**Kick-off: pillar-mounted vacuum manipulator for stone slabs**

Stone yards and kitchen-top workshops lift sawn slabs with two people or a crane and straps. They break slabs and hurt backs. We'll offer them a pillar-mounted, hand-guided manipulator with a vacuum head, so that one person can pick up a slab, stand it upright and rack it. We plan 30 a year.

**Handling**
- 240 kg flat; 95 kg at any tilt up to upright, turned in 5 s. Smallest slab 650 × 450 mm.
- Reach 3 m from the pillar's centre over the half circle in front, for slab faces 0.1 to 1.3 m above the floor.
- Lifting speed 0.8 m/s.
- A steady push of 150 N at most moves the slab sideways. Let go, it stays put.
- 200 slabs a day, 250 days a year, for ten years.

**Safety**
- EN 14238 and EN 13155. The grip holds twice the load on wet stone at the low-vacuum warning.
- If air or current fails, the slab stays up and can be set down.
- A stop is within reach at every working height.

**Site**
- Concrete floor, 200 mm thick; footing within 700 mm square; roof at 5.2 m.
- Apart from what lifts the slab, nothing swings lower than 2.3 m.
- Air at 6 bar through G1/2; 400 V three-phase, 2.3 kW connected. Spray and stone dust: IP54.
- At most 755 kg in all, and no delivered piece over 4 m.

**Cost**
- €28,000 to build, bought parts included.

**Our means**
- We saw, turn, mill, weld and assemble. Regular suppliers do castings, forgings, gears, plastic mouldings, laser cutting, folding, tube bending, grinding, printing and coating.

---

**What the slab asks of the machine**

1. **Load cases.** 240 kg weighs 2,354 N and 95 kg weighs 932 N. I estimate the moving links at 540 kg. At full reach the boom's pivot then sees about 20 kN m and the pillar about 23 kN m. These dead weights are still to be weighed.

2. **Three links for the reach.** A hoist on a jib is cheaper, but its slab swings and can't be held upright. A single 3 m lifting arm also loses. On a 405 mm tail the payload alone would need 2,354 × 3,000 / 405 = 17.4 kN, before any dead weight. So a level boom of 1,500 mm, a lifting arm of 1,380 mm and a level forearm of 760 mm share the reach. Only the middle one lifts.

3. **The arm hangs below the boom.** The working heights put the arm's pivot at 2.97 m. A carrier standing on the boom would put the boom 1.31 m lower, at 1.66 m, where it would hit people. A hanging carrier puts it at 4.28 m, under the roof.

**Making 240 kg float**

4. **An air cylinder.** A counterweight on the same tail would weigh 240 × 1,380 / 405 = 818 kg, and it couldn't follow an empty pad. A 200 mm cylinder gives 31,416 mm² × 0.6 MPa = 18.8 kN. The slab needs 8.0 kN and the links an estimated 6.8 kN, so about 4.7 bar balances both.
   - The piston travels 429 mm, which gives about 1,460 mm at the pad.
   - At full lift the rod's eye is 1,030 mm from the trunnion. A 30 mm rod of that length buckles at π²EI/L² = 77 kN, four times the thrust.

5. **A parallelogram keeps the shaft upright.** A guide rod runs 190 mm above the arm. With the forearm straight out and the arm raised it pulls about 23 kN. Its 48.3 × 3.2 mm tube has 453 mm², hence 51 MPa.

**Carrying the moment without drifting**

6. **Pillar.** A 324 × 4 mm tube has a section modulus of 318,000 mm³, so 23 kN m gives 72 MPa. Lean matters more: about 0.43° over the lower 3.5 m. The 4 m limit splits the pillar, so a head with a 5 mm wall is bolted on with twelve M16 bolts and two dowels. Eight M20 anchors hold the foot, the worst with about 17 kN.

7. **Axes.**
   - Boom, ±130°: two spherical roller bearings, 619 mm apart, take about 32 kN each. They tolerate the shelves' flexing.
   - Carrier, 300°: about 8.9 kN m over 169 mm puts up to 53 kN on each taper roller bearing.
   - Knuckle, ±130°: about 2.9 kN m over 165 mm, or 18 kN a bearing.
   - Shaft, ±155°: an upright slab adds 932 N × 0.31 m = 290 N m. Short bearing spacing is enough.
   - Lift: 14.8 kN asked, 18.8 kN given.
   - Tilt: about 370 N m asked with slab and pad upright, 1,100 N m given.

8. **Hands swing it, brakes hold it.** Four motors with gearing would eat the budget and resist the operator. Leaning axes would let the slab drift, though. Boom, carrier and knuckle therefore get two phenolic shoes each, squeezed by a 680 N spring: 70, 70 and 42 N m. Jack screws at the boom's upper housing set its axis plumb.

**Gripping wet stone and standing it up**

9. **One pad.** It measures 400 × 600 mm, with 0.205 m² inside the seal. At the 380 mbar warning it holds 7.8 kN, 3.3 times the flat slab. Upright, friction of 0.3 gives 2,333 N, 2.5 times 95 kg. A side channel blower suits leaky stone better than an ejector, which would use air all day.

10. **A vane drive in the yoke.** A cylinder and lever would pull unevenly over 90°. The bought quadrant drive fits between the yoke's legs and turns the pad away from the operator.

**When air or current fails**

11. **Lock first, then lower.** A sprung rod lock holds 30 kN, twice the rod's load, and a blocking valve shuts the cylinder. A 0.5 litre reserve can open the lock again, so that a valve can lower the slab. The water separator's 13 litres and a check valve keep the vacuum. A battery feeds the warnings.

12. **Lines.** Air and power climb the pillar, loop slack at the boom's pivot and pass down the carrier's 40 mm hollow spindle. Control lines loop round knuckle and shaft. The suction hose hangs outside, because its 56 mm won't fit through the 32 mm bores of the knuckle's and shaft's spindles.

**Making thirty a year**

- The frame's plates, ribs and flanges: laser-cut S355 in stock thicknesses, with no tooling.
- Boom and arm: two folded halves each, so the laser cuts the large pivot holes while the sheet is flat.
- Pillar, shaft and rails: sawn tube.
- Hubs, pins and spindles: turned. Hubs that are welded in get their bearing seats bored or ground afterwards, since welding would pull them out of true.
- Pins and spindles: 42CrMo4. Cylinder caps, piston and pad: aluminium, to save weight.
- Play of the taper roller bearings: set by distance tubes faced to the measured gap.
- Bought: blower, filter, separator, vane drive, rod lock, valves, bearings, rod ends, enclosures and controls.

**Assembly and service**

1. Weld, bore and coat the links.
2. Anchor the pillar, set it plumb with four screws and grout it. Bolt on the head.
3. Slide the boom and its housings between the shelves, then shim the upper one.
4. Build the carrier's bearing cartridge and bolt it under the boom.
5. Pin on arm, guide rod and tip link. Hang the cylinder.
6. Fit forearm, shaft, tilt head and handrail.
7. Mount blower, boxes and cord stop, then run the lines.
8. Set balance pressures, vacuum warning, brakes and stops.

A cover on the boom's tip opens to the carrier's bearing nuts. The spindle's screws are reached from below.

**Check against the memo**

- 240 kg flat and 95 kg upright: met for cylinder force, tilt torque and grip by calculation; proof load to be tested.
- Twice the load at the warning: met by calculation for a slab gripped at its balance point, 3.3 times flat and 2,333 / (932 × 1.044) = 2.4 times at the worst angle, about 73°. A pad of 370 × 560 mm would hold only 2.0 times there, which is too bare. Off-centre gripping cuts this: how far off centre the pad still holds twice must be worked out, and the friction of 0.3 on wet stone is to be tested.
- Upright in 5 s: 4.5 s at 20°/s, to be tested.
- Smallest slab: met, the pad is 600 × 400 mm.
- Reach: met, 3.35 m straight sideways with the arm fully raised, the worst place.
- Slab heights: met, about 0.02 to 1.48 m.
- 0.8 m/s: to be tested. The piston needs 235 mm/s, or 7.4 l/s of compressed air, hence G1/2 ports and a volume booster.
- Push: to be tested. The carrier's dragging brake alone asks about 81 N with the forearm folded and the arm raised. The sprung one asks nothing while open, but the lean still pushes back. What that and the other two brakes ask together must be worked out.
- No drift: missed at full load and reach, by estimate. At 8.9 kN m the carrier's brake covers only 0.45° of lean, and I estimate 0.5 to 0.8°. This is a weak spot. The carrier's dragging brake must give way to a sprung one that a grip on the handrail opens, of 1.5 × 8,900 × sin 0.8° = 186 N m, as load and lean are estimates. How the grip opens it, and where it finds room on the hub, must be worked out. The knuckle's 42 N m cover 0.83° at 2.9 kN m, barely more than that lean. It needs 1.5 × 2,900 × sin 0.8° = 61 N m, hence a stronger spring, still to be sized. The boom's 70 N m cover only 0.2° at 20 kN m; the pillar leans mostly along the boom, so the share that turns it must be worked out. The shaft has no brake: with an upright slab its friction must hold 290 × sin 0.8° = 4 N m, which isn't shown.
- 500,000 lifts: to be tested. The boom's root weld is the weak place; I estimate about a million full lifts in its worst pose.
- Air or current failure: lock force met, 30 kN against 14.8 kN; setting down, with a reserve meant for three openings of the lock, and holding time on rough stone to be tested.
- Stop within reach: met. The head's stop rises to 1.95 m for a 1.3 m slab, which is high for a short operator. The second stop, on the pillar, helps only those who stand near it. So a pull-cord stop on the handrail's post hangs down to 1.5 m at that height, and to 1.7 m with the arm fully raised. For a slab at 0.1 m the head's stop is at 0.75 m.
- EN 14238 and EN 13155: to be assessed.
- Footing: met, 620 mm square. The anchors' hold in the 200 mm floor is to be tested.
- Roof: met, about 4.7 m.
- Swinging parts: met by boom, carrier, cylinder and the arm's tail, 2.65 m at the lowest. Missed by the control lines: their loops hang at about 1.7 m under the knuckle and 1.55 m beside the shaft when the arm is fully down. They must run inside the forearm and through the 32 mm bores of knuckle and shaft, where two 14 mm lines fit. The sleeve welded through the forearm under the knuckle bars their way: it needs an opening, and its strength there is to be checked. The suction hose hangs at about 1.9 m under the forearm and 1.3 m beside the shaft. The buyer must say whether it counts as part of what lifts the slab; if not, knuckle and shaft need wider bores for it.
- Air: met, G1/2 at 6 bar.
- Connected power: missed at the motor's full load. The ratings add up to 2.26 kW, but at an efficiency of about 0.8 the 2.2 kW motor draws 2.75 kW. Its draw at working vacuum is to be tested. Question to the buyer: may 2.75 + 0.06 = 2.81 kW be connected? A smaller blower would suit leaky stone less.
- IP54: to be tested.
- Mass: missed. The pieces add up to an estimated 870 kg, 15% over. Second question to the buyer: will that do, as thinner steel would lean more?
- Longest piece: met, 3.5 m.
- €28,000: not costed; the parts must be priced. Hand-swung axes, cut plate, stock tube and standard bought units serve it. The jigs for boring carrier and arm in line are still to be designed.

**A slab that can still creep or slip**

The model that follows lacks the sprung brake, the knuckle's stronger spring and the rerouted lines. All three hold up its release, and so do the limit for off-centre gripping, the sums for the push and the boom's drift, the costing, the assessment to both standards and the buyer's answers.

design.py (build123d, millimetres) builds the pieces and their assembly, and ends with product, the parts list, where each made piece names the folder of its shop programs. Its other words: bodies: what moves as one, the first standing still; joins: how the copies of a body hold; joints: a tree, each at 0 in the pose drawn; stops: copies that meet at the end of a range; loops: pins that close a linkage; cables: drawn only; order: each copy with the way it comes from, and how far; show: about six seconds of the product at work; stands: false if it is held, hung or bolted down; mounted: what a wall, door or bench holds; carries: the load of its use; yearly: how many are made in a year; spec: the ratings, loads, sizes and flows of such a product; drives: what moves each axis; tools: tool points with their payload. Part 1 of 7:

FILE: design.py
"""Hand-guided pillar manipulator for stone slabs: swing boom, air-balanced parallelogram arm, knuckle, shaft and tilting suction head."""
import functools
import math

from build123d import *


# ---- Stock plate and standard threads
T1_5, T3, T3_4, T5, T6, T8, T10, T13, T16, T19 = 1.52, 3.04, 3.42, 4.76, 6.35, 7.94, 9.53, 12.7, 15.88, 19.05
PITCH = {4: 0.7, 5: 0.8, 6: 1, 8: 1.25, 10: 1.5, 12: 1.75, 16: 2, 20: 2.5}
CLEAR = {4: 4.5, 5: 5.5, 6: 6.6, 8: 9, 10: 11, 12: 13.5, 16: 17.5, 20: 22}
HEXAGON = {6: (10, 4, 5.2), 8: (13, 5.3, 6.8), 10: (16, 6.4, 8.4), 12: (18, 7.5, 10.8), 16: (24, 10, 14.8), 20: (30, 12.5, 18)}  # across flats, head, nut
SOCKET = {4: (7, 3), 5: (8.5, 4), 6: (10, 5), 8: (13, 6), 10: (16, 8), 12: (18, 10), 16: (24, 14)}  # head, key
G1_4, G1_2, G1_1_2 = (13.157, 1.337), (20.955, 1.814), (47.803, 2.309)  # ISO 228 pipe threads: diameter, pitch
FINE_12, FINE_18, FINE_20, FINE_30, BUTTON_THREAD, BUTTON_HOLE = (12, 1), (18, 1), (20, 1.5), (30, 2), (22, 1.5), 22.5
GLAND = {5: ((12, 1.5), 15, 21), 8: ((16, 1.5), 19, 23), 10: ((20, 1.5), 25, 27), 14: ((25, 1.5), 30, 30), 20: ((32, 1.5), 36, 35)}  # by the line that it grips: thread, across flats, height
RIVET_HOLE, RIVET_HEAD, RIVET_L, RIVET_THREAD = 9, 1.5, 15, 7  # blind rivet nut M6, as set
BONDED_SEAL, SHIM = {6: (6.7, 11, 1), 8: (8.7, 14, 1), 16: (16.7, 24, 1.5)}, 1  # bore, outside, thickness; shim rings DIN 988, picked to suit the welded gap
LEAD_IN = 1
WELD_GAP = 0.3  # on the diameter, where a round piece is welded into a cut hole; the large tubes stray by 1%, so their rings are cut to the girth measured on each
SEAT_FIT, HOUSING_FIT = 0.02, 0.03  # m5 and N7: the interference of a bearing on its spindle and in its housing
SLIDE_FIT = 0.02  # g6: the play of a cone whose load turns with its spindle, so that it slides on and can be set

BASE_TURN, BOOM_POSE, CARRIER_POSE, LIFT_POSE, KNUCKLE_POSE, SHAFT_POSE = 238, -56, 18, 6, 90, 117
BOOM_OFFSET, BOOM_Z, BOOM_L = 470, 4280, 1500
CARRIER_DROP, PIVOT_X, ARM_L, LINK_H = 1310, -60, 1380, 190
KNUCKLE_X, KNUCKLE_DROP, FOREARM_L, ELBOW_DROP, TILT_DROP = 120, 246, 760, 264, 1566
BOOM_SWING, CARRIER_SWING, KNUCKLE_SWING, SHAFT_SWING, TILT_SWING = (-130, 130), (-160, 140), (-130, 130), (-155, 155), (0, 90)

# ---- Pillar
PILLAR_D, PILLAR_WALL, PILLAR_JOINT_Z = 324, 4, 3518
FOOT_W, PILLAR_OPENING, ANCHOR_D, ANCHOR_AT, LEVELLING_SCREW, LEVELLING_L = 620, 300, 24, (270, 190), 20, 50
FOOT_R, FOOT_BAY, LEVELLING_CIRCLE = 80, (290, 82, 40), 392  # a bay between each two pairs of anchors: width, depth, radius
HEAD_WALL, HEAD_RING_BORE = 5, 240
FOOT_GUSSET_L, FOOT_GUSSET_H, FOOT_GUSSET_TOE, FOOT_GUSSETS, FOOT_RING_D = 230, 385, 22, 4, 372
PILLAR_FLANGE_D, PILLAR_BOLT_CIRCLE, PILLAR_BOLTS = 430, 385, 12
DOWEL_D, DOWEL_L, DOWEL_TURN = 12, 30, 7.5
RIB_L, RIB_H, RIBS = 48, 90, 6
SHELF_W, SHELF_NOSE, SHELF_CORNER, SHELF_BACK, SHELF_BACK_W = 440, 215, 125, 190, 200
SHELF_TOP, SHELF_LOW = 345, -365  # the faces that carry the bearings, from the boom's middle
SHELF_GUSSET_L, SHELF_GUSSET_H, SHELF_CLIP_X = 500, 225, 560
SHELF_RIB_X, SHELF_RIB_H, SHELF_RIB_TOE = (-70, 40, 400, 600), 50, 6  # where a rib begins, is at its full height, and ends
JACK_LUG, JACK_SCREW, JACK_SCREW_L = (40, 66), 12, 80
SERVICE_TURN, SERVICE_Z, SERVICE_X, SERVICE_W, SERVICE_H, SERVICE_LEGS, SERVICE_Y, SERVICE_SCREW, SERVICE_EARTH = 200, 1150, 195, 220, 230, 55, 68, 80, (0, -40)
PILLAR_GLAND_Z, PILLAR_GLAND_TURN, STATION_Z, STATION_SCREW = 1400, 10, 1560, 55

# ---- Boom and its two swivels
BOOM_W, BOOM_H, BOOM_TAIL, BOOM_END, BOOM_RELIEF, BOOM_BEND_R = 150, 250, 155, 1393.9, 4, 7
BOOM_CLIPS, BOOM_CLIP_Y = (320, 750, 1180), 40
BULKHEAD_X, BULKHEAD_VENT = 60, 8
PIVOT_D, PIVOT_WALL, PIVOT_HALF, JOURNAL_SHOULDER, JOURNAL_SPIGOT, JOURNAL_BORE, JOURNAL_HOLLOW = 100, 8, 165, 294, 20, 45, 76
WELD_BEVEL, ROOT_FACE = 30, 1  # on tube and journal alike: a 60 degree V to ISO 9692-1
SPHERICAL = (70, 125, 31)  # bearing 22214: bore, outside, width
MAIN_SEAL = (100, 125, 12)
HUB_D, HUB_FLANGE_D, HUB_BOLT_CIRCLE, HUB_BOLTS, HUB_RELIEF = 150, 345, 300, 6, 116
TOP_HUB_L, HUB_RIB_L, HUB_RIB_H, CARTRIDGE_RIB_L, CARTRIDGE_RIB_H = 135, 85, 85, 85, 50
LOW_HOUSING_D, LOW_HOUSING_H, LOW_NECK_D, LOW_NECK_H, LOW_BOLT_CIRCLE, LOW_BOLT_DEPTH = 220, 75, 140, 62, 180, 30
DUST_COLLAR_H, DUST_COLLAR_GAP, SET_SCREW_L, NIPPLE_Z = 36, 3, 16, 112
DRUM_OPENING, DRUM_COVER_D, DRUM_SCREW_CIRCLE, DRUM_FLANGE_BORE = 170, 215, 195, 220  # the way to the bearings' nuts
DRUM_D, DRUM_WALL, DRUM_TOP, DRUM_FOOT, DRUM_FLANGE_D, GROMMET_HOLE = 254, 4, 146, -254, 375, 50
CARRIER_BEARING = (80, 125, 29, 22)  # bearing 32016: bore, outside, width, cup
CARRIER_FLANGE_D, CARRIER_FLANGE_T, CARRIER_BOLT_CIRCLE, CARRIER_BOLT_TURN, CARRIER_BORE, CARRIER_SPIGOT = 190, 22, 150, 33, 40, 5
CARRIER_HUB_Z, CARRIER_HUB_L, SEAL_ROOM, UNDERCUT_R, UNDERCUT_ROOT = 26, 215, 17, 2, 78.8
CARRIER_NUT = (80, 2, 105, 15)  # KM16: thread, pitch, outside, height

# ---- Stops: the boom's flanks meet two buffers; on carrier and knuckle two buffers on a post meet a ring's sector
BUFFER, BUFFER_AT, BUFFER_Z, BUFFER_PAD, BUFFER_GAP = (50, 30, 10, 28), 195, 85, (60, 70), 50  # a buffer's diameter, height, stud and stud length
SMALL_BUFFER, BAR_W, BAR_R, BOOM_POST_H, CARRIER_POST_H, KNUCKLE_POST_H = (30, 25, 8, 15), 40, 124, 90, 53, 66
POST_D, POST_L, POST_R, POST_SCREW, POST_RECESS = 28, 62, 80, 10, 14  # the shaft's post, which meets two clamp rings
RING_WALL, SECTOR_OUT, RING_SLIT, RING_SCREW_X, RING_SEAT = 14.5, 18, 3, 86, 10

# ---- Drag brakes of boom, carrier and knuckle: two shoes hinge on the post, and a spring squeezes them on the hub
SHOE_WALL, SHOE_GAP, SHOE_LUG, SHOE_EAR, SHOE_PIVOT, SHOE_SCREW = 22, 4, 18, 14, 135, (8, 16, 6, 11)  # shoulder screw to ISO 7379: shoulder, its length, thread, its length
BRAKE_SPRING, BRAKE_WASHER, BRAKE_BOLT_L = (3.5, 20, 4, 38, 30), (8.4, 24, 2), 90  # wire, outside, coils, free and fitted length: 680 N

# ---- Carrier
CHEEK_T, CHEEK_GAP, CHEEK_TOP, CHEEK_FOOT, COLUMN_FRONT, COLUMN_BACK, CHEEK_TAIL = T8, 130, 901, -112, 155, -130, -280
WING_FRONT, WING_BACK, WING_LOW, WING_TOP = 170, -268, -8, 160
TOP_PLATE_D, TOP_PLATE_W = 260, 176
FRONT_WEB, BACK_WEB = (140, 420, 780), (-115, 270, 760)  # x, from, to
CHEEK_WINDOW, CHEEK_CABLE_HOLE = (5, 520, 160, 420), (-45, 820, 80)
TOP_PLATE_WINDOW, CROSS_PLATE_WINDOW, WINDOW_R = (-215, 0, 80, 90), (90, 100), 20
TRUNNION_Z, TRUNNION_GAP, CROSS_PLATE_W, CROSS_PLATE_H, TRUNNION_NOSE = 750, 272, 310, 150, 36
TRUNNION_BUSH, TRUNNION_FLANGE_D, TRUNNION_FLANGE_T, TRUNNION_SCREW_CIRCLE = (25, 28, 25), 68, 8, 46
BLOWER_X, BLOWER_Y, BLOWER_FOOT_R, BLOWER_SPACER_D, BLOWER_SPACER_H, CRUSH_D = -72, 338, 202, 45, 40, 17
RAIL_W, RAIL_H, RAIL_WALL, RAIL_Z = 30, 50, 3, 125
KNEE_L, KNEE_H, KNEE_Z = 230, 118, 115
DRAIN_D, CHEEK_DRAIN, KNEE_DRAIN, FRAME_DRAINS = 8, (PIVOT_X, -90), (22, 60), (280, 510)
FRAME_W, FRAME_WALL, FRAME_Y, FRAME_X, FRAME_TOP, FRAME_ROOT = 40, 3, 200, 550, 385, 165
SILENCER_X, SILENCER_Y, SILENCER_TOP = 186, -13, 450
SEPARATOR_X, SEPARATOR_D, SEPARATOR_PORT, SEPARATOR_SCREW = 400, 180, 380, 25

# ---- Stroke limiter, and the lift cylinder, which stands behind the blower
CYLINDER_X = -446  # from here the rod's force is even within 5% over the stroke; with a slab on, the controller trims out the rest
BORE, BARREL_WALL, BARREL_LOW, BARREL_TOP, BUFFER_RING = 200, 5, -367, 130, (90, 38, 4)
CAP_D, CAP_SPIGOT, ROD_CAP_T, END_CAP_T, GLAND_D, GLAND_L, BARREL_LEAD, BARREL_LEAD_ANGLE = 256, 10, 28, 34, 60, 6, 2, 30
TIE_CIRCLE, TIE_ROD, TIE_ROD_L = 232, 12, 600
ROD_D, ROD_EYE_GAP, ROD_RECESS, ROD_BUSH, ROD_SEAL = 30, 50, 8, (30, 34, 25), (30, 38, 5)  # at full lift the rod buckles under 77 kN, four times the thrust
ROD_TIP, ROD_NECK, ROD_FLATS, ROD_LEAD_ANGLE = 26, (29, 16), (27, 15), 20  # the neck and its spanner flats: across, long
PISTON_H, PISTON_RECESS, PISTON_SEAL, GUIDE_BAND, CAP_RING = 40, 19, (184, 8, 25), (196.9, 15, 5), (195, 3)  # groove's root, width, height on the piston
PORT_R, PORT_DEPTH, VENT_R, TOP_PORT = 85, 14, 86, (35, -65)
LOCK_D, LOCK_W, LOCK_L, LOCK_SCREW, LOCK_SCREW_CIRCLE, LOCK_SCREW_L, LOCK_RECESS, LOCK_THREAD = 170, 130, 135, 10, 124, 140, 13, 22
TRUNNION_D, TRUNNION_H, TRUNNION_SEAT = 270, 44, 134
LIMITER_Y, LIMITER_L, LIMITER_START, BRACKET_Z, COLLAR_D, COLLAR_H, COLLAR_CLEAR, GUIDE_BOSS = 190, 760, 47, -290, 44, 20, 30, (20.5, 36, 22)
SWITCH_L, SWITCH_GAP, SWITCH_Z, SWITCH_LUG_X, SWITCH_LUG_W, SWITCH_NUT = 50, 3, 90, 42, 34, (24, 4)  # a collar reaches its switch 60 before the end of the stroke
FEMALE_EYE, MALE_EYE, GUIDE_EYE = (20, 25, 18, 46, 35, 77, 33), (20, 25, 18, 50, 35, 78, 47), (30, 37, 25, 70, 50.8, 110, 66)  # bore, ball and eye width, head, ball, length, thread

# ---- Arm, guide rod and tip link
ARM_W, ARM_H, ARM_TAIL, ARM_END, ARM_BEND_R = 100, 150, 300, 1290, 7
DOUBLER_L, DOUBLER_H = 220, 116
ANGLE_SENSOR_X, SENSOR_PAD, ANGLE_SENSOR_SIZE, ANGLE_SENSOR_SCREW = 420, (96, 40), (50, 36, 28), 32  # on the far flank
ARM_CLIPS, ARM_CLIP_Y = (480, 1080), 24
FORK_START, FORK_H, FORK_NOSE, TAIL_START, TAIL_X, TAIL_Z, TAIL_NOSE = 1165, 134, 58, -240, -405, -23, 36
ARM_BEARING, ARM_SEAL, BOSS_D, BOSS_BORE, BOSS_SEAT, BOSS_GAP = (40, 75, 26, 20.5), (50, 75, 7), 90, 66, 34, 2  # bearing 33108
DISTANCE_WALL = 3  # the tube between two cones
PIN_PLAY, PIN_SHORT, PIN_SCREW, PIN_THREAD = 0.04, 0.5, 12, 28
BLACK_CAP_D, BRIGHT_CAP_D, PIN_CAP_T = 94, 66, 10
TAIL_BOSS_D, TAIL_BOSS_END, TAIL_SCREW, TAIL_THREAD = 50, 75, 10, 22
GUIDE_D, GUIDE_WALL, GUIDE_NUT_AT, GUIDE_NUT_H, PLUG_HEAD, PLUG_L = 48.3, 3.2, 52, 15, 20, 50
LINK_GAP, LINK_BOSS_R, LINK_HEAD_R, LINK_BACK, LINK_FOOT = GUIDE_EYE[1] + 2 * SHIM, 55, 38, -22, (45, -76)
STAY_SCREWS, STAY_TOP, STAY_W = ((58, 100), (54, 135)), (30, 311), 22

# ---- Knuckle and shaft swivel, which share bearings, seal and flange
SWIVEL_BEARING, SWIVEL_SEAL, SWIVEL_NUT = (60, 85, 17, 14), (70, 85, 8), (60, 2, 80, 11)  # bearing 32912, nut KM12
LOCKING_NUT = (60, 2, 80, 20)  # turned and locked from its face
SWIVEL_D, SWIVEL_RELIEF, SWIVEL_START, SWIVEL_SHOULDER = 100, 77, 40, 50
SWIVEL_FLANGE_D, SWIVEL_FLANGE_T, SWIVEL_COLLAR_D, SWIVEL_COLLAR_H, SWIVEL_SPIGOT, SWIVEL_BORE = 180, 16, 128, 38, 5, 32
SEAT_D, SEAT_BORE, SWIVEL_BOLT_CIRCLE, SWIVEL_BOLTS = 184, 80, 156, 6
KNUCKLE_BACK, SHAFT_BACK, SHAFT_BODY_D, SHAFT_BODY_END, SHAFT_RECESS = 232, 112, 136, 134, 92  # the far bearing's back, from the flange
FOREARM_D, FOREARM_WALL, FOREARM_TAIL, ELBOW_R, ELBOW_WALL = 114.3, 3.6, 62, 152, 6.3
SLEEVE_D, SLEEVE_WALL, SLEEVE_OUT, SLEEVE_IN, SEAT_PILOT, SEAT_REGISTER = 79, 8, 6, 8, 79.4, 6  # the sleeve stands out of the tube at both ends, for its welds
SEAT_TAB_L, SEAT_TAB_W, WEB_BACK, WEB_TOP, WEB_TOE, WEB_LOW = 150, 140, -60, 140, 175, -4
FOREARM_CLIP_X, FOREARM_LUG_TURN = 560, 48

# ---- Shaft, handrail and boxes
SHAFT_W, SHAFT_WALL, SHAFT_FOOT, SHAFT_FLANGE_D, SHAFT_BOLT_CIRCLE, SHAFT_BOLT_DEPTH = 90, 4, -990, 152, 116, 22
SHAFT_CLIPS, SHAFT_CLIP_X, SHAFT_LUG_Z, SHAFT_CLAMP_TURN = (-440, -640), -10, -572, 232
EXTENSION_W, EXTENSION_WALL, EXTENSION_DISC_D, EXTENSION_BASE_W, EXTENSION_SCREW, HOSE_WAY = 140, 3, 202, 152, 40, 64
TIE_POST_W, TIE_POST_H, TIE_POST_R, TIE_POST_TURN, TIE_Z, HOSE_TIE = 20, 125, 88, 150, 30, (-195, 115, -910)
OUTRIGGER_Z, OUTRIGGER_W, OUTRIGGER_WALL, POST_X, POST_FOOT = -808, 50, 3, 600, -1375
CLAMP_W, CLAMP_H, CLAMP_SCREWS = 136, 112, (53, 41)
HANDRAIL_D, HANDRAIL_WALL, HANDRAIL_W, HANDRAIL_H, HANDRAIL_R, HANDRAIL_LOW, HANDRAIL_SEAM = 26.9, 2.3, 672, 468, 70, -1356, 0.5
POST_CLIPS = (-895, -1300)
CORD_STOP_SIZE, CORD_STOP_FOOT, CORD_STOP_HOLES, CORD_STOP_Z = (36, 60, 36), (40, 100), ((-11, 40), (11, -40)), -1230
CORD_D, CORD_L, CORD_OUT, CORD_KNOB = 3, 400, 20, (24, 40)  # the knob ends 200 above the face of a level slab
CROSS_BAR_W, CROSS_BAR_WALL, CROSS_BAR_L, CROSS_BAR_Z, BAR_PLATE, BAR_SCREW, BAR_BOLT, BAR_BOLT_L = 30, 3, 476, -1135, (40, 80), 29, 13, 90
BOX_WALL, BOX_LID, BOX_SCREW_IN, BOX_BOSS = 4, 4, 9, 10
BUTTON_BOX, TERMINAL_BOX, VALVE_BOX = (60, 260, 60), (150, 80, 100), (200, 170, 160)
BUTTON_PITCH, TERMINAL_BOX_AT, VALVE_BOX_AT, BOX_SCREWS = 75, (440, 18), (430, 11), (385, 495)
CABINET, CABINET_AT, CABINET_SCREWS, MOUNTING_PLATE, FOOT_T = (300, 500, 150), (5, 480), (110, 222), (270, 470), 4.5
PILLAR_BOX, STATION_PITCH = (70, 150, 60), 56

# ---- Tilt head and suction pad
YOKE_W, YOKE_H, NOTCH_W, NOTCH_H = 176, 261, 52, 42
VANE_R, VANE_BOSS_R, VANE_W, VANE_L, VANE_SEAM, VANE_SCREW, VANE_SHAFT_D, VANE_PORT, VANE_ELBOW = 218, 78, 190, 225, 20, 48, 64, 45, (-120, 180, 40)
YOKE_GAP = VANE_L + 2 * T1_5  # a shim at each side of the drive
LEVEL_SWITCH_AT, LEVEL_SWITCH_L = (128, -40), 64
AXLE_BUSH, AXLE_SQUARE, AXLE_SQUARE_L, AXLE_FLANGE_D, AXLE_FLANGE_T, AXLE_BOLT_CIRCLE, AXLE_PLAY, SQUARE_PLAY, AXLE_END_PLAY = (50, 55, 15), 34, 30, 150, 16, 110, 0.05, 0.3, 0.5
LEVER_GAP, LEVER_R, LEVER_L, LEVER_W = 266, 78, 149, 190
TILT_PLATE_WINDOW = (80, 120)
COVER_D, COVER_SCREWS = 224, ((-15, -48), (15, -48), (0, -65))
STUD, STUD_AT, STUD_L, PAD_DROP = 16, (60, 88), 135, 263
PAD_BRACKET, PAD_BRACKET_SCREWS, PAD_THREAD = (190, 330), (75, 145), 11.5
PAD, PAD_R, PAD_SEAL_IN, PAD_SEAL_W, PAD_SEAL_H, PAD_GROOVE = (400, 600), 45, 3, 15, 22, 3
GRIP, GRIP_PITCH, GRIPS = (290, 30, 3), 116, 5
BACKING_SCREWS, PAD_PORT, PAD_SWITCH = (105, 205), (-130, 40), (130, -40)
MANIFOLD_SCREWS, MANIFOLD_AT, MANIFOLD_SLOPE = (65, 130), (0, 172, 160), 37

# ---- Hoses and lines
HOSE_D, HOSE_BORE, HOSE_RIB, HOSE_PITCH, CUFF_D, CUFF_L = 56, 46, 1.5, 14, 62, 30
CLAMP_REACH, CLAMP_TAB, LUG_CRANK, LUG_REACH = 46, 3, 45, 25
LINE_D, CLIP_PITCH, CLIP_H, PAD_HOSE_D, AIR_HOSE_D = 14, 29, 26, 22, 20
LEAD_D, SIGNAL_D, MOTOR_CABLE_D, SENSOR_H = 5, 8, 10, 48
FITTING_THREAD, FITTING_L, HOSE_FITTING_L, FITTING_SOCKET, LINE_ELBOW, BULKHEAD = 10, 27, 35, 18, (22, 30), (18, 33)  # an elbow's rise and reach; how far a bulkhead fitting stands out and in
CUFF_BAND = (78, 24)


# ==== Helpers
FLIP, SIDE = Rot(180, 0, 0), Rot(90, 0, 0)
UP, DOWN = (Align.CENTER, Align.CENTER, Align.MIN), (Align.CENTER, Align.CENTER, Align.MAX)
BOTH = (1, -1)


def polar(r, angle):
    return r * math.cos(math.radians(angle)), r * math.sin(math.radians(angle))


def circle_of(d, count, start=0):
    return [polar(d / 2, start + 360 * k / count) for k in range(count)]


def corners(x, y):
    return [(x, y), (-x, y), (-x, -y), (x, -y)]


def across(way):
    """Turns z to +y or -y."""
    return Rot(-90 * way, 0, 0)


def pair(gap, thickness):
    """Places of two upright plates that stand a gap apart."""
    return [Pos(0, gap / 2 + thickness, 0) * SIDE, Pos(0, -gap / 2, 0) * SIDE]


def section(*points):
    """Half section of a round piece, from (diameter, z) or (diameter, z, chamfer)."""
    with BuildSketch(Plane.XZ) as half:
        Polygon(*[(p[0] / 2, p[1]) for p in points], align=None)
        for d, z, *edge in points:
            if edge:
                chamfer(half.vertices().sort_by_distance((d / 2, z, 0))[0], edge[0])
    return half.sketch


def tap_drill_depth(d, depth):
    return depth + 2 * PITCH.get(d, 2)


def blind_hole(d, depth):
    """A drilled hole under z = 0, with the drill's point."""
    with BuildPart() as hole:
        revolve(section((0, 0), (d, 0), (d, -depth), (0, -depth - 0.3 * d)), Axis.Z)
    return hole.part


def blind_thread(d, depth, pitch=None):
    """A tapped blind hole under z = 0, with the drill's run-on and point."""
    core, drilled = round(d - (pitch or PITCH[d]) + 0.001, 1), tap_drill_depth(d, depth)
    with BuildPart() as hole:
        revolve(section((0, 0), (d, 0), (d, -depth), (core, -depth), (core, -drilled), (0, -drilled - 0.3 * core)), Axis.Z)
    return hole.part


def sunk_d(d):
    """ISO 10642 head."""
    return round(2.24 * d + 0.1, 1)


def square_tube(w, h, wall, start, end, mitres=(0, 0)):
    """A hollow section along x; a mitre of +1 or -1 makes its top or its bottom longer by 45 degrees."""
    with BuildPart() as tube:
        with BuildSketch(Plane.YZ.offset(start - h)):
            RectangleRounded(w, h, 2 * wall)
            RectangleRounded(w - 2 * wall, h - 2 * wall, wall, mode=Mode.SUBTRACT)
        extrude(amount=end - start + 2 * h)
        split(bisect_by=Plane((start, 0, 0), z_dir=(1, 0, mitres[0])))
        split(bisect_by=Plane((end, 0, 0), z_dir=(-1, 0, mitres[1])))
    return tube.part


def round_tube(d, wall, length):
    with BuildPart() as tube:
        with BuildSketch():
            Circle(d / 2)
            Circle(d / 2 - wall, mode=Mode.SUBTRACT)
        extrude(amount=length)
    return tube.part


def channel(width, legs, t, r, start, end):
    """A folded channel along x: its web lies on z = 0 and its legs stand up."""
    with BuildPart() as folded:
        with BuildSketch(Plane.YZ.offset(start)):
            with Locations((0, legs)):
                RectangleRounded(width, 2 * legs, r + t)
                RectangleRounded(width - 2 * t, 2 * legs - 2 * t, r, mode=Mode.SUBTRACT)
            Rectangle(width, legs, align=(Align.CENTER, Align.MIN), mode=Mode.INTERSECT)
        extrude(amount=end - start)
    return folded.part


def tangent_point(point, centre, r, way):
    """Where a line from a point touches a circle."""
    reach = Vector(*point) - Vector(*centre)
    x, y = polar(r, math.degrees(math.atan2(reach.Y, reach.X) + way * math.acos(r / reach.length)))
    return centre[0] + x, centre[1] + y


def nosed(upper, lower, centre, r, *rest):
    """An outline that runs from two corners tangent into a round nose."""
    with BuildSketch() as outline:
        way = 1 if (Vector(*upper) - Vector(*centre)).cross(Vector(*lower) - Vector(*centre)).Z < 0 else -1
        Polygon(upper, tangent_point(upper, centre, r, way), tangent_point(lower, centre, r, -way), lower, *rest, align=None)
        with Locations(centre):
            Circle(r)
    return outline.sketch


def gusset(length, height, t, toe):
    with BuildPart() as plate:
        with BuildSketch():
            Polygon((0, toe), (toe, 0), (length, 0), (length, toe), (toe, height), (0, height), align=None)
        extrude(amount=t)
    return plate.part


def flat(w, h, t, r, holes=(), d=0):
    """A rectangular plate with round corners and one size of hole."""
    with BuildPart() as plate:
        with BuildSketch():
            RectangleRounded(w, h, r)
            if holes:
                with Locations(*holes):
                    Circle(d / 2, mode=Mode.SUBTRACT)
        extrude(amount=t)
    return plate.part


def flange(d, bore, t, holes=(), hole_d=0):
    with BuildPart() as ring:
        with BuildSketch():
            Circle(d / 2)
            if bore:
                Circle(bore / 2, mode=Mode.SUBTRACT)
            if holes:
                with Locations(*holes):
                    Circle(hole_d / 2, mode=Mode.SUBTRACT)
        extrude(amount=t)
    return ring.part


def sleeve(bore, d, length, edge=0.5):
    with BuildPart() as ring:
        revolve(section((bore, 0, edge), (d, 0, edge), (d, length, edge), (bore, length, edge)), Axis.Z)
    return ring.part


# ==== Frames of the links
BASE = Rot(0, 0, BASE_TURN)
SERVICE = BASE * Rot(0, 0, SERVICE_TURN)
SHELVES = BASE * Pos(BOOM_OFFSET, 0, BOOM_Z)
BOOM = SHELVES * Rot(0, 0, BOOM_POSE)
DRUM = BOOM * Pos(BOOM_L, 0, 0)
CARRIER = DRUM * Pos(0, 0, -CARRIER_DROP) * Rot(0, 0, CARRIER_POSE)
SPINDLE = CARRIER * Pos(0, 0, CHEEK_TOP + T19)
CARTRIDGE = SPINDLE * Rot(0, 0, -CARRIER_POSE) * Pos(0, 0, CARRIER_HUB_Z)
MAIN_PIVOT, GUIDE_PIVOT = CARRIER * Pos(PIVOT_X, 0, 0), CARRIER * Pos(PIVOT_X, 0, LINK_H)
ARM, GUIDE = MAIN_PIVOT * Rot(0, -LIFT_POSE, 0), GUIDE_PIVOT * Rot(0, -LIFT_POSE, 0)
TAIL, FORK = ARM * Pos(TAIL_X, 0, TAIL_Z), ARM * Pos(ARM_L, 0, 0)
TIP = FORK * Rot(0, LIFT_POSE, 0)
TIP_TOP = TIP * Pos(0, 0, LINK_H)
FOREARM = TIP * Pos(KNUCKLE_X, 0, -KNUCKLE_DROP) * Rot(0, 0, KNUCKLE_POSE)
KNUCKLE_SEAT = FOREARM * Pos(0, 0, FOREARM_D / 2 + SLEEVE_OUT + T19)
KNUCKLE = KNUCKLE_SEAT * Rot(0, 0, -KNUCKLE_POSE)
SHAFT_SEAT = FOREARM * Pos(FOREARM_L, 0, -ELBOW_DROP) * Rot(0, 0, 180) * FLIP
SHAFT = FOREARM * Pos(FOREARM_L, 0, -ELBOW_DROP) * Rot(0, 0, SHAFT_POSE)
SWIVEL = SHAFT * FLIP
HEAD = SHAFT * Pos(0, 0, -TILT_DROP)
PAD_FACE = HEAD * Pos(0, 0, -PAD_DROP - T19)
TRUNNION = CARRIER * Pos(CYLINDER_X, 0, TRUNNION_Z)
HANG = (TRUNNION.inverse() * TAIL).position
EYE_DROP, CYLINDER = HANG.length, TRUNNION * Rot(0, math.degrees(math.atan2(-HANG.X, -HANG.Z)), 0)
STROKE = BARREL_TOP - BARREL_LOW - 2 * (CAP_SPIGOT + BUFFER_RING[2]) - PISTON_H  # 429 at the piston: the arm from -25 to 40 degrees, 1460 at the pad
PISTON_Z = (BARREL_TOP + BARREL_LOW - PISTON_H) / 2  # half stroke
EYE = CYLINDER * Pos(0, 0, -EYE_DROP)
LIMITER = EYE * Pos(0, LIMITER_Y, 0)
CHEEK_Y = CHEEK_GAP / 2 + CHEEK_T
BLOWER = CARRIER * Pos(BLOWER_X, BLOWER_Y, RAIL_Z + RAIL_H / 2 + BLOWER_SPACER_H)
BLOWER_FEET = circle_of(2 * BLOWER_FOOT_R, 3, 90)
RAIL_X = BLOWER_FEET[2][0]
PIPE_Y, BAND_Z = BLOWER_Y + SILENCER_Y, FRAME_TOP - FRAME_W / 2
VALVE, FILTER = BLOWER * Pos(SILENCER_X, SILENCER_Y, SILENCER_TOP), BLOWER * Pos(-SILENCER_X, SILENCER_Y, SILENCER_TOP)
SEPARATOR = CARRIER * Pos(SEPARATOR_X, PIPE_Y, BAND_Z)


# ==== Pillar
ANCHORS = corners(*ANCHOR_AT) + corners(*ANCHOR_AT[::-1])
LEVELLING_HOLES, DOWEL_HOLES = circle_of(LEVELLING_CIRCLE, 4), circle_of(PILLAR_BOLT_CIRCLE, 2, DOWEL_TURN)
PILLAR_L, HEAD_START = PILLAR_JOINT_Z - 2 * T16, PILLAR_JOINT_Z + T16  # both tubes butt on their flanges
HEAD_L = BOOM_Z + SHELF_TOP - HEAD_START
PILLAR_GLANDS = [Rot(0, 0, s * PILLAR_GLAND_TURN) * Pos(PILLAR_D / 2, 0, PILLAR_GLAND_Z - T16) * Rot(0, 90, 0) for s in BOTH]
HUB_HOLES, LOW_HOLES = circle_of(HUB_BOLT_CIRCLE, HUB_BOLTS), circle_of(LOW_BOLT_CIRCLE, 4, 45)
SERVICE_HOLES = corners(SERVICE_Y, SERVICE_SCREW)
STATION_SEATS = [Pos(PILLAR_D / 2, 0, STATION_Z + s * STATION_SCREW - T16) * Rot(0, 90, 0) for s in BOTH]
GUSSET_TOE_Z = BOOM_Z + SHELF_LOW - T16 - SHELF_GUSSET_H
TOP_FLANGE_Z = SHELF_TOP - T1_5 - T13
JACK_DROP = SHELF_TOP + T16 - TOP_FLANGE_Z - T13 / 2  # from the top shelf's upper face to the middle of the flange under it


def make_foot_plate():
    with BuildPart() as plate:  # for eight M20 floor anchors
        with BuildSketch():
            RectangleRounded(FOOT_W, FOOT_W, FOOT_R)
            with PolarLocations(FOOT_W / 2, 4):
                RectangleRounded(2 * FOOT_BAY[1], FOOT_BAY[0], FOOT_BAY[2], mode=Mode.SUBTRACT)
            Circle(PILLAR_OPENING / 2, mode=Mode.SUBTRACT)
            with Locations(*ANCHORS):
                Circle(ANCHOR_D / 2, mode=Mode.SUBTRACT)
        extrude(amount=T16)
        with Locations(*LEVELLING_HOLES):  # four screws set the pillar plumb before the plate is grouted
            Hole(LEVELLING_SCREW / 2)
    return plate.part


def make_pillar_tube():
    with BuildPart() as tube:
        add(round_tube(PILLAR_D, PILLAR_WALL, PILLAR_L))
        with Locations(*PILLAR_GLANDS):
            Hole(GLAND[LINE_D][0][0] / 2, 2 * PILLAR_WALL)
        with Locations(*STATION_SEATS):
            Hole(RIVET_HOLE / 2, 2 * PILLAR_WALL)
    return tube.part


def make_foot_gusset():
    return gusset(FOOT_GUSSET_L, FOOT_GUSSET_H, T8, FOOT_GUSSET_TOE)


def make_foot_ring():
    return flange(FOOT_RING_D, PILLAR_D + WELD_GAP, T16)  # it spreads the gussets' pull round the tube


def make_pillar_flange():
    with BuildPart() as ring:
        add(flange(PILLAR_FLANGE_D, PILLAR_OPENING, T16, circle_of(PILLAR_BOLT_CIRCLE, PILLAR_BOLTS), CLEAR[16] + 0.5))
        with Locations(*DOWEL_HOLES):
            Hole(DOWEL_D / 2)
    return ring.part


def make_flange_rib():
    return gusset(RIB_L, RIB_H, T10, 8)


def make_head_tube():
    return round_tube(PILLAR_D, HEAD_WALL, HEAD_L)


def make_head_ring():
    return flange(PILLAR_D - 2 * HEAD_WALL - WELD_GAP, HEAD_RING_BORE, T8)  # inside the tube, behind the toe of the shelf's gusset


def shelf_outline():
    nose = BOOM_OFFSET + SHELF_NOSE
    half = [(-SHELF_BACK, SHELF_BACK_W / 2), (0, SHELF_W / 2), (nose - SHELF_CORNER, SHELF_W / 2), (nose, SHELF_W / 2 - SHELF_CORNER)]
    with BuildSketch() as outline:
        Polygon(*[(x, -y) for x, y in half], *half[::-1], align=None)
    return outline.sketch


def make_lower_shelf():
    with BuildPart() as shelf:
        extrude(shelf_outline(), T16)
        Hole((PILLAR_D + WELD_GAP) / 2)
        with Locations(*[Pos(BOOM_OFFSET + x, y, 0) * FLIP for x, y in LOW_HOLES]):
            CounterSinkHole(CLEAR[16] / 2, sunk_d(16) / 2, counter_sink_angle=90)
    return shelf.part


def make_top_shelf():
    with BuildPart() as shelf:
        extrude(shelf_outline(), T16)
        Hole(PILLAR_OPENING / 2)
        with Locations(*[(BOOM_OFFSET + x, y) for x, y in HUB_HOLES]):
            Hole(16 / 2)
        with Locations((SHELF_CLIP_X, 0)):
            Hole(6 / 2)
    return shelf.part


def make_shelf_gusset():
    return gusset(SHELF_GUSSET_L, SHELF_GUSSET_H, T10, 15)


def make_shelf_rib():
    start, rise, fall, end = SHELF_RIB_X
    with BuildPart() as rib:  # two stand on the top shelf, over the tube's flanks, and keep the upper bearing from nodding
        with BuildSketch():
            Polygon((start, 0), (end, 0), (end, SHELF_RIB_TOE), (fall, SHELF_RIB_H), (rise, SHELF_RIB_H), (start, SHELF_RIB_TOE), align=None)
        extrude(amount=T6)
    return rib.part


def make_jack_lug():
    with BuildPart() as lug:  # its screw shifts the upper housing until the boom doesn't drift
        with BuildSketch():
            with Locations((0, JACK_DROP - JACK_LUG[1] / 2)):
                RectangleRounded(*JACK_LUG, 4)
        extrude(amount=T16)
        Hole(JACK_SCREW / 2)
    return lug.part


def make_service_bracket():
    with BuildPart() as bracket:
        add(channel(SERVICE_H, SERVICE_LEGS, T6, BOOM_BEND_R, -SERVICE_W / 2, SERVICE_W / 2))
        with Locations(Pos(0, 0, SERVICE_X) * SIDE):
            Hole((PILLAR_D + WELD_GAP) / 2)
        with Locations(*SERVICE_HOLES, SERVICE_EARTH):
            Hole(6 / 2)
    return bracket.part


def buffer_place(side):
    """Where a buffer stands, pointing at the boom's flank at the end of its swing."""
    return Rot(0, 0, side * BOOM_SWING[1]) * Pos(BUFFER_AT, side * (BOOM_W / 2 + BUFFER[1]), BUFFER_Z) * across(-side)


def make_buffer_bracket():
    half = [tuple((buffer_place(1) * Pos(s * BUFFER_PAD[0] / 2, 0, -T10)).position)[:2] for s in (-1, 1)]
    with BuildPart() as bracket:
        with BuildSketch():
            Polygon(*half, (-BOOM_OFFSET, 0), *[(x, -y) for x, y in half[::-1]], align=None)
            with Locations((-BOOM_OFFSET, 0)):
                Circle(PILLAR_D / 2, mode=Mode.SUBTRACT)
        extrude(amount=T6)
    return bracket.part


def make_buffer_pad():
    return flat(*BUFFER_PAD, T10, 4, [(0, 0)], CLEAR[10])


# ==== Boom
DRUM_START = DRUM_FOOT + T16
TOP_HUB_Z = SHELF_TOP - 5 - TOP_HUB_L
JOURNAL_SEAT, JOURNAL_SEAT_L = SPHERICAL[0] + SEAT_FIT, SPHERICAL[2] + 3
DRUM_HOLES = circle_of(DRUM_SCREW_CIRCLE, 4, 45)
PIVOT_BORE = PIVOT_D - 2 * PIVOT_WALL
ROOT_D, BEVEL_L = PIVOT_BORE + 2 * ROOT_FACE, (PIVOT_WALL - ROOT_FACE) * math.tan(math.radians(WELD_BEVEL))


def make_boom_channel():
    with BuildPart() as half:
        add(channel(BOOM_H, BOOM_W / 2, T5, BOOM_BEND_R, -BOOM_TAIL, BOOM_END))
        with Locations(*[(BOOM_END, s * BOOM_H / 2) for s in BOTH]):
            Box(2 * BOOM_RELIEF, 2 * (BOOM_BEND_R + T5), 2 * BOOM_W, mode=Mode.SUBTRACT)
        with Locations(Pos(0, 0, BOOM_W / 2) * SIDE):
            Hole((PIVOT_D + WELD_GAP) / 2)
            with Locations((BOOM_L, 0)):
                Hole((DRUM_D + WELD_GAP) / 2)
        with Locations(*[Pos(x, BOOM_H / 2, BOOM_W / 2 - BOOM_CLIP_Y) * across(1) for x in BOOM_CLIPS]):
            Hole(RIVET_HOLE / 2, 2 * T5)
    return half.part


def make_boom_end_plate():
    return flat(BOOM_H - 2, BOOM_W - 2, T3, BOOM_BEND_R + T5 - 1)


def make_boom_bulkhead():
    inset = 2 * T5 + WELD_GAP
    return flat(BOOM_H - inset, BOOM_W - inset, T3_4, BOOM_BEND_R, [(0, 0)], BULKHEAD_VENT)  # just ahead of the pivot, it hands the boom's twist from the webs to the flanges


def make_pivot_tube():
    length = 2 * PIVOT_HALF
    with BuildPart() as tube:  # each V is welded through the whole wall onto the journal's spigot, which backs it: 93 MPa under 4.6 kN m
        revolve(section((PIVOT_BORE, 0), (ROOT_D, 0), (PIVOT_D, BEVEL_L), (PIVOT_D, length - BEVEL_L), (ROOT_D, length), (PIVOT_BORE, length)), Axis.Z)
    return tube.part


def make_pivot_journal():
    spigot, shoulder = PIVOT_BORE - WELD_GAP, JOURNAL_SHOULDER - PIVOT_HALF
    with BuildPart() as journal:
        revolve(section((JOURNAL_HOLLOW, -JOURNAL_SPIGOT), (spigot, -JOURNAL_SPIGOT, LEAD_IN), (spigot, 0), (ROOT_D, 0), (PIVOT_D, BEVEL_L), (PIVOT_D, shoulder, 2), (JOURNAL_SEAT, shoulder),
                        (JOURNAL_SEAT, shoulder + JOURNAL_SEAT_L, LEAD_IN), (JOURNAL_BORE, shoulder + JOURNAL_SEAT_L), (JOURNAL_BORE, shoulder - 20), (JOURNAL_HOLLOW, shoulder - 36)), Axis.Z)
    return journal.part


def make_drum_tube():
    return round_tube(DRUM_D, DRUM_WALL, DRUM_TOP - DRUM_START)


def make_drum_diaphragm():
    return flange(DRUM_D - 2 * DRUM_WALL - WELD_GAP, DRUM_OPENING, T6)  # one behind each flange of the boom


def make_drum_lid():
    return flange(DRUM_D - 2, DRUM_OPENING, T6, DRUM_HOLES, 6)


def make_drum_cover():
    return flange(DRUM_COVER_D, GROMMET_HOLE, T3, DRUM_HOLES, CLEAR[6])


def make_drum_flange():
    return flange(DRUM_FLANGE_D, DRUM_FLANGE_BORE, T16, HUB_HOLES, 16)


def make_hub_flange():
    return flange(HUB_FLANGE_D, HUB_D + WELD_GAP, T13, HUB_HOLES, CLEAR[16])


def make_hub_shim():
    return flange(HUB_FLANGE_D, HUB_D, T1_5, HUB_HOLES, CLEAR[16])  # slid in last, from sheet picked to suit the welded head, so that the bearings aren't pinched


def make_hub_rib():
    return gusset(HUB_RIB_L, HUB_RIB_H, T10, 8)


def make_cartridge_rib():
    return gusset(CARTRIDGE_RIB_L, CARTRIDGE_RIB_H, T10, 8)


TOP_SEAT = JOURNAL_SHOULDER - TOP_HUB_Z
LOW_SEAT = -JOURNAL_SHOULDER - SPHERICAL[2] - SHELF_LOW
GREASE_PORT = Rot(0, 0, BOOM_POSE + 90) * Pos(LOW_NECK_D / 2, 0, NIPPLE_Z) * Rot(0, 90, 0)


def make_top_hub():
    seat = SPHERICAL[1] - HOUSING_FIT
    with BuildPart() as hub:
        revolve(section((seat, 0, LEAD_IN), (HUB_D, 0, 2), (HUB_D, TOP_HUB_L, LEAD_IN), (seat, TOP_HUB_L, LEAD_IN),
                        (seat, TOP_SEAT), (HUB_RELIEF, TOP_SEAT), (HUB_RELIEF, MAIN_SEAL[2]), (seat, MAIN_SEAL[2])), Axis.Z)
    return hub.part


def make_lower_housing():
    seat, top = SPHERICAL[1] - HOUSING_FIT, LOW_HOUSING_H + LOW_NECK_H
    with BuildPart() as housing:
        revolve(section((HUB_RELIEF, 0), (LOW_HOUSING_D, 0, LEAD_IN), (LOW_HOUSING_D, LOW_HOUSING_H, 15), (LOW_NECK_D, LOW_HOUSING_H), (LOW_NECK_D, top, LEAD_IN),
                        (seat, top, LEAD_IN), (seat, LOW_SEAT), (HUB_RELIEF, LOW_SEAT)), Axis.Z)
        with Locations(*[Pos(x, y, 0) * FLIP for x, y in LOW_HOLES]):
            add(blind_thread(16, LOW_BOLT_DEPTH), mode=Mode.SUBTRACT)
        with Locations(GREASE_PORT):
            Hole(6 / 2, LOW_NECK_D / 4)
    return housing.part


def make_dust_collar():
    with BuildPart() as collar:
        add(sleeve(PIVOT_D + 0.1, LOW_NECK_D, DUST_COLLAR_H, LEAD_IN))
        with Locations(Pos(LOW_NECK_D / 2, 0, DUST_COLLAR_H / 2) * Rot(0, 90, 0)):
            Hole(8 / 2, LOW_NECK_D / 2)
    return collar.part


def make_carrier_hub():
    seat, width = CARRIER_BEARING[1] - HOUSING_FIT, CARRIER_BEARING[2]
    low, high = SEAL_ROOM + width, CARRIER_HUB_L - width
    with BuildPart() as hub:
        revolve(section((seat, 0, LEAD_IN), (HUB_D, 0, LEAD_IN), (HUB_D, CARRIER_HUB_L, LEAD_IN), (seat, CARRIER_HUB_L, LEAD_IN),
                        (seat, high), (HUB_RELIEF, high), (HUB_RELIEF, low), (seat, low)), Axis.Z)
    return hub.part


CARRIER_BACK = CARRIER_HUB_Z + CARRIER_HUB_L
CARRIER_END = CARRIER_BACK + 2 * CARRIER_NUT[3] + 3
CARRIER_SHOULDER, CARRIER_SEAT = CARRIER_HUB_Z + SEAL_ROOM, CARRIER_BEARING[0] - SLIDE_FIT
CARRIER_HOLES = [polar(CARRIER_BOLT_CIRCLE / 2, end + k * CARRIER_BOLT_TURN) for end in (0, 180) for k in (-1, 0, 1)]  # fore and aft, where a socket reaches them between the cheeks
RELIEF_W, RELIEF_DEPTH = 4, 1.5  # run-out of the nuts' threads


def threaded_end(d, back, end):
    """The top of a spindle: a relief under the far bearing's back, and the nut's thread."""
    root = d - 2 * RELIEF_DEPTH
    return (d - SLIDE_FIT, back - 1 - RELIEF_W), (root, back - 1 - RELIEF_W), (root, back - 1), (d, back - 1), (d, end, 1.5)


def carrier_spindle_blank():
    corner = UNDERCUT_ROOT + 2 * UNDERCUT_R
    with BuildPart() as blank:
        revolve(section((CARRIER_BORE, -CARRIER_SPIGOT, LEAD_IN), (SEAT_BORE - 0.4, -CARRIER_SPIGOT, LEAD_IN), (SEAT_BORE - 0.4, 0), (CARRIER_FLANGE_D, 0, LEAD_IN),
                        (CARRIER_FLANGE_D, CARRIER_FLANGE_T, LEAD_IN), (MAIN_SEAL[0], CARRIER_FLANGE_T), (MAIN_SEAL[0], CARRIER_SHOULDER, 2),
                        (corner, CARRIER_SHOULDER), (CARRIER_SEAT, CARRIER_SHOULDER + (corner - CARRIER_SEAT) / 2),
                        *threaded_end(CARRIER_BEARING[0], CARRIER_BACK, CARRIER_END), (CARRIER_BORE, CARRIER_END, LEAD_IN)), Axis.Z)
    return blank.part

def make_carrier_spindle():
    with BuildPart() as spindle:  # from bar that is sold quenched and tempered
        add(carrier_spindle_blank())
        with Locations((0, 0, CARRIER_SHOULDER + UNDERCUT_R)):  # a round undercut, where the bending is greatest
            Torus(UNDERCUT_ROOT / 2 + UNDERCUT_R, UNDERCUT_R, mode=Mode.SUBTRACT)
        with Locations(*CARRIER_HOLES):
            Hole(16 / 2)
    return spindle.part


def distance_tube(bore, length):
    """Faced last, to the gap measured between its two cones, it sets them without play when screw or nut is tight."""
    return sleeve(bore + 0.1, bore + 2 * DISTANCE_WALL, length, 0.3)


def make_carrier_distance_tube():
    return distance_tube(CARRIER_BEARING[0], CARRIER_BACK - CARRIER_SHOULDER - 2 * CARRIER_BEARING[2])


# ==== Stops and drag brakes
BUFFER_FACE = BAR_W / 2 + SMALL_BUFFER[1]
CARRIER_BUFFER_Z, KNUCKLE_BUFFER_Z = CARRIER_HUB_Z + T19 / 2, SWIVEL_START + T19 / 2
SHOE_Y, SHOE_BACK = (SHOE_GAP + SHOE_LUG) / 2, SHOE_GAP / 2 + SHOE_LUG
SHOE_HOLES = [(SHOE_PIVOT - BAR_R, s * SHOE_Y) for s in BOTH]
SHOE_BORE, SHOE_THREAD = SHOE_SCREW[0] + 0.1, SHOE_SCREW[3] + 2


def blind_angle(swing):
    """Half of the turn that an axis never reaches."""
    return (360 - swing[1] + swing[0]) / 2


def stop_ring(bore, swing):
    """A ring with a sector about +x, whose flanks lie flat on the buffers at the ends of the swing."""
    flank = [tuple((Rot(0, 0, blind_angle(swing)) * Pos(BAR_R + s * SMALL_BUFFER[0] / 2, -BUFFER_FACE)).position)[:2] for s in (-1, 1)]
    half = [(0, flank[0][1]), *flank]
    with BuildPart() as ring:
        with BuildSketch():
            Polygon(*[(x, -y) for x, y in half], *half[::-1], align=None)
            Circle(bore / 2 + RING_WALL)
            Circle((bore + WELD_GAP) / 2, mode=Mode.SUBTRACT)
        extrude(amount=T19)
    return ring.part


def make_carrier_stop_ring():
    return stop_ring(HUB_D, CARRIER_SWING)


def make_knuckle_stop_ring():
    return stop_ring(SWIVEL_D, KNUCKLE_SWING)


def shaft_ring_outline():
    half, reach = blind_angle(SHAFT_SWING) - math.degrees(math.asin(POST_D / 2 / POST_R)), POST_R + SECTOR_OUT
    with BuildSketch() as outline:
        Polygon((0, 0), polar(2 * reach, -half), polar(2 * reach, half), align=None)
        Circle(reach, mode=Mode.INTERSECT)
        Circle(SWIVEL_D / 2 + RING_WALL)
        Circle((SWIVEL_D + WELD_GAP) / 2, mode=Mode.SUBTRACT)
        Rectangle(2 * reach, RING_SLIT, align=(Align.MIN, Align.CENTER), mode=Mode.SUBTRACT)
    return outline.sketch


def make_shaft_stop_ring():
    with BuildPart() as ring:  # one of two, each set in place with a key; at 6 N m on its screw a hard knock slips it before the post shifts
        extrude(shaft_ring_outline(), T19)
        with Locations(Pos(RING_SCREW_X, 0, T19 / 2) * across(1)):
            Cylinder(6 / 2, SWIVEL_D, align=DOWN, mode=Mode.SUBTRACT)
            Cylinder(CLEAR[6] / 2, RING_SEAT, align=UP, mode=Mode.SUBTRACT)
            with Locations((0, 0, RING_SEAT)):
                Cylinder((SOCKET[6][0] + 1) / 2, SWIVEL_D, align=UP, mode=Mode.SUBTRACT)
    return ring.part


def square_post(height, buffer_z=None):
    """A welded post that anchors the brake's shoes, with +x pointing away from the axis."""
    with BuildPart() as post:
        Box(BAR_W, BAR_W, height, align=UP)
        with Locations(*[(x, y, height) for x, y in SHOE_HOLES]):
            add(blind_thread(SHOE_SCREW[2], SHOE_THREAD), mode=Mode.SUBTRACT)
        if buffer_z:
            with Locations(Pos(0, 0, buffer_z) * SIDE):
                Hole(SMALL_BUFFER[2] / 2)
    return post.part


def make_boom_post():
    return square_post(BOOM_POST_H)


def make_carrier_post():
    return square_post(CARRIER_POST_H, CARRIER_BUFFER_Z)


def make_knuckle_post():
    return square_post(KNUCKLE_POST_H, KNUCKLE_BUFFER_Z)


def ear_x(d):
    return -d / 2 - SHOE_WALL - SHOE_EAR


def shoe_outline(d):
    with BuildSketch() as outline:
        Circle(d / 2 + SHOE_WALL)
        with Locations((ear_x(d) - SHOE_EAR, 0)):
            Rectangle(BAR_R + BAR_W / 2 - ear_x(d) + SHOE_EAR, SHOE_BACK, align=(Align.MIN, Align.MIN))
        fillet([v for v in outline.vertices() if abs(v.Y - SHOE_BACK) < 0.01 and v.X > 0], 8)
        fillet(outline.vertices().sort_by_distance((ear_x(d) + SHOE_EAR, SHOE_BACK, 0))[0], 5)
        Circle(d / 2, mode=Mode.SUBTRACT)
        with Locations((0, SHOE_GAP / 2)):
            Rectangle(4 * SHOE_PIVOT, d, align=(Align.CENTER, Align.MAX), mode=Mode.SUBTRACT)
    return outline.sketch


def brake_shoe(d):
    """It runs dry on a band of the hub that is left bare."""
    with BuildPart() as shoe:
        extrude(shoe_outline(d), T16)
        with Locations((SHOE_PIVOT, SHOE_Y)):
            Hole(SHOE_BORE / 2)
        with Locations(Pos(ear_x(d), 0, T16 / 2) * SIDE):
            Hole(CLEAR[8] / 2)
    return shoe.part


def make_hub_brake_shoe():
    return brake_shoe(HUB_D)  # a pair drags with 70 N m at a friction of 0.3; the nut sets it


def make_knuckle_brake_shoe():
    return brake_shoe(SWIVEL_D)  # a pair drags with 42 N m


def make_brake_spring():
    wire, outside, _, _, fitted = BRAKE_SPRING
    return round_tube(outside, wire, fitted)


def make_stop_post():
    bore, recess = CLEAR[POST_SCREW] - 0.5, SOCKET[POST_SCREW][0] + 1
    with BuildPart() as post:
        revolve(section((bore, 0), (POST_D, 0, 0.5), (POST_D, POST_L, 0.5), (recess, POST_L), (recess, POST_L - POST_RECESS), (bore, POST_L - POST_RECESS)), Axis.Z)
    return post.part


# ==== Carrier
CABINET_HOLES = corners(*CABINET_SCREWS)
CHEEK_THREADS = [(CABINET_AT[0] + x, CABINET_AT[1] + y) for x, y in CABINET_HOLES]
TRUNNION_HOLES = circle_of(TRUNNION_SCREW_CIRCLE, 3)
TRUNNION_REACH = CHEEK_TAIL - T19 - CYLINDER_X
RAIL_FRONT = BLOWER_Y + BLOWER_FOOT_R
FRAME_START = BLOWER_X + RAIL_X + RAIL_W / 2
CRUSH_HOLE, CRUSH_L = CRUSH_D + 0.5, RAIL_H - 0.3
FRAME_UPRIGHT_H = FRAME_TOP - RAIL_Z - FRAME_W / 2


def make_cheek():
    low = TRUNNION_Z - CROSS_PLATE_H / 2 - 10
    with BuildPart() as cheek:
        with BuildSketch():
            Polygon((PIVOT_X - 75, CHEEK_FOOT), (PIVOT_X + 85, CHEEK_FOOT), (PIVOT_X + 105, WING_LOW), (WING_FRONT, WING_LOW), (WING_FRONT, WING_TOP), (COLUMN_FRONT, WING_TOP + 15),
                    (COLUMN_FRONT, FRONT_WEB[2]), (95, CHEEK_TOP), (CHEEK_TAIL, CHEEK_TOP), (CHEEK_TAIL, low), (COLUMN_BACK, low - 100), (COLUMN_BACK, BACK_WEB[1]),
                    (WING_BACK, WING_TOP), (WING_BACK, WING_LOW), (PIVOT_X - 98, WING_LOW), align=None)
            with Locations(CHEEK_WINDOW[:2]):
                RectangleRounded(*CHEEK_WINDOW[2:], 50, mode=Mode.SUBTRACT)
        extrude(amount=CHEEK_T)
        with Locations(CHEEK_CABLE_HOLE[:2]):
            Hole(CHEEK_CABLE_HOLE[2] / 2)
        with Locations((PIVOT_X, 0)):
            Hole(ARM_BEARING[0] / 2)
        with Locations((PIVOT_X, LINK_H)):
            Hole(GUIDE_EYE[0] / 2)
        with Locations(*CHEEK_THREADS):
            Hole(8 / 2)
        with Locations(CHEEK_DRAIN):
            Hole(DRAIN_D / 2)
    return cheek.part
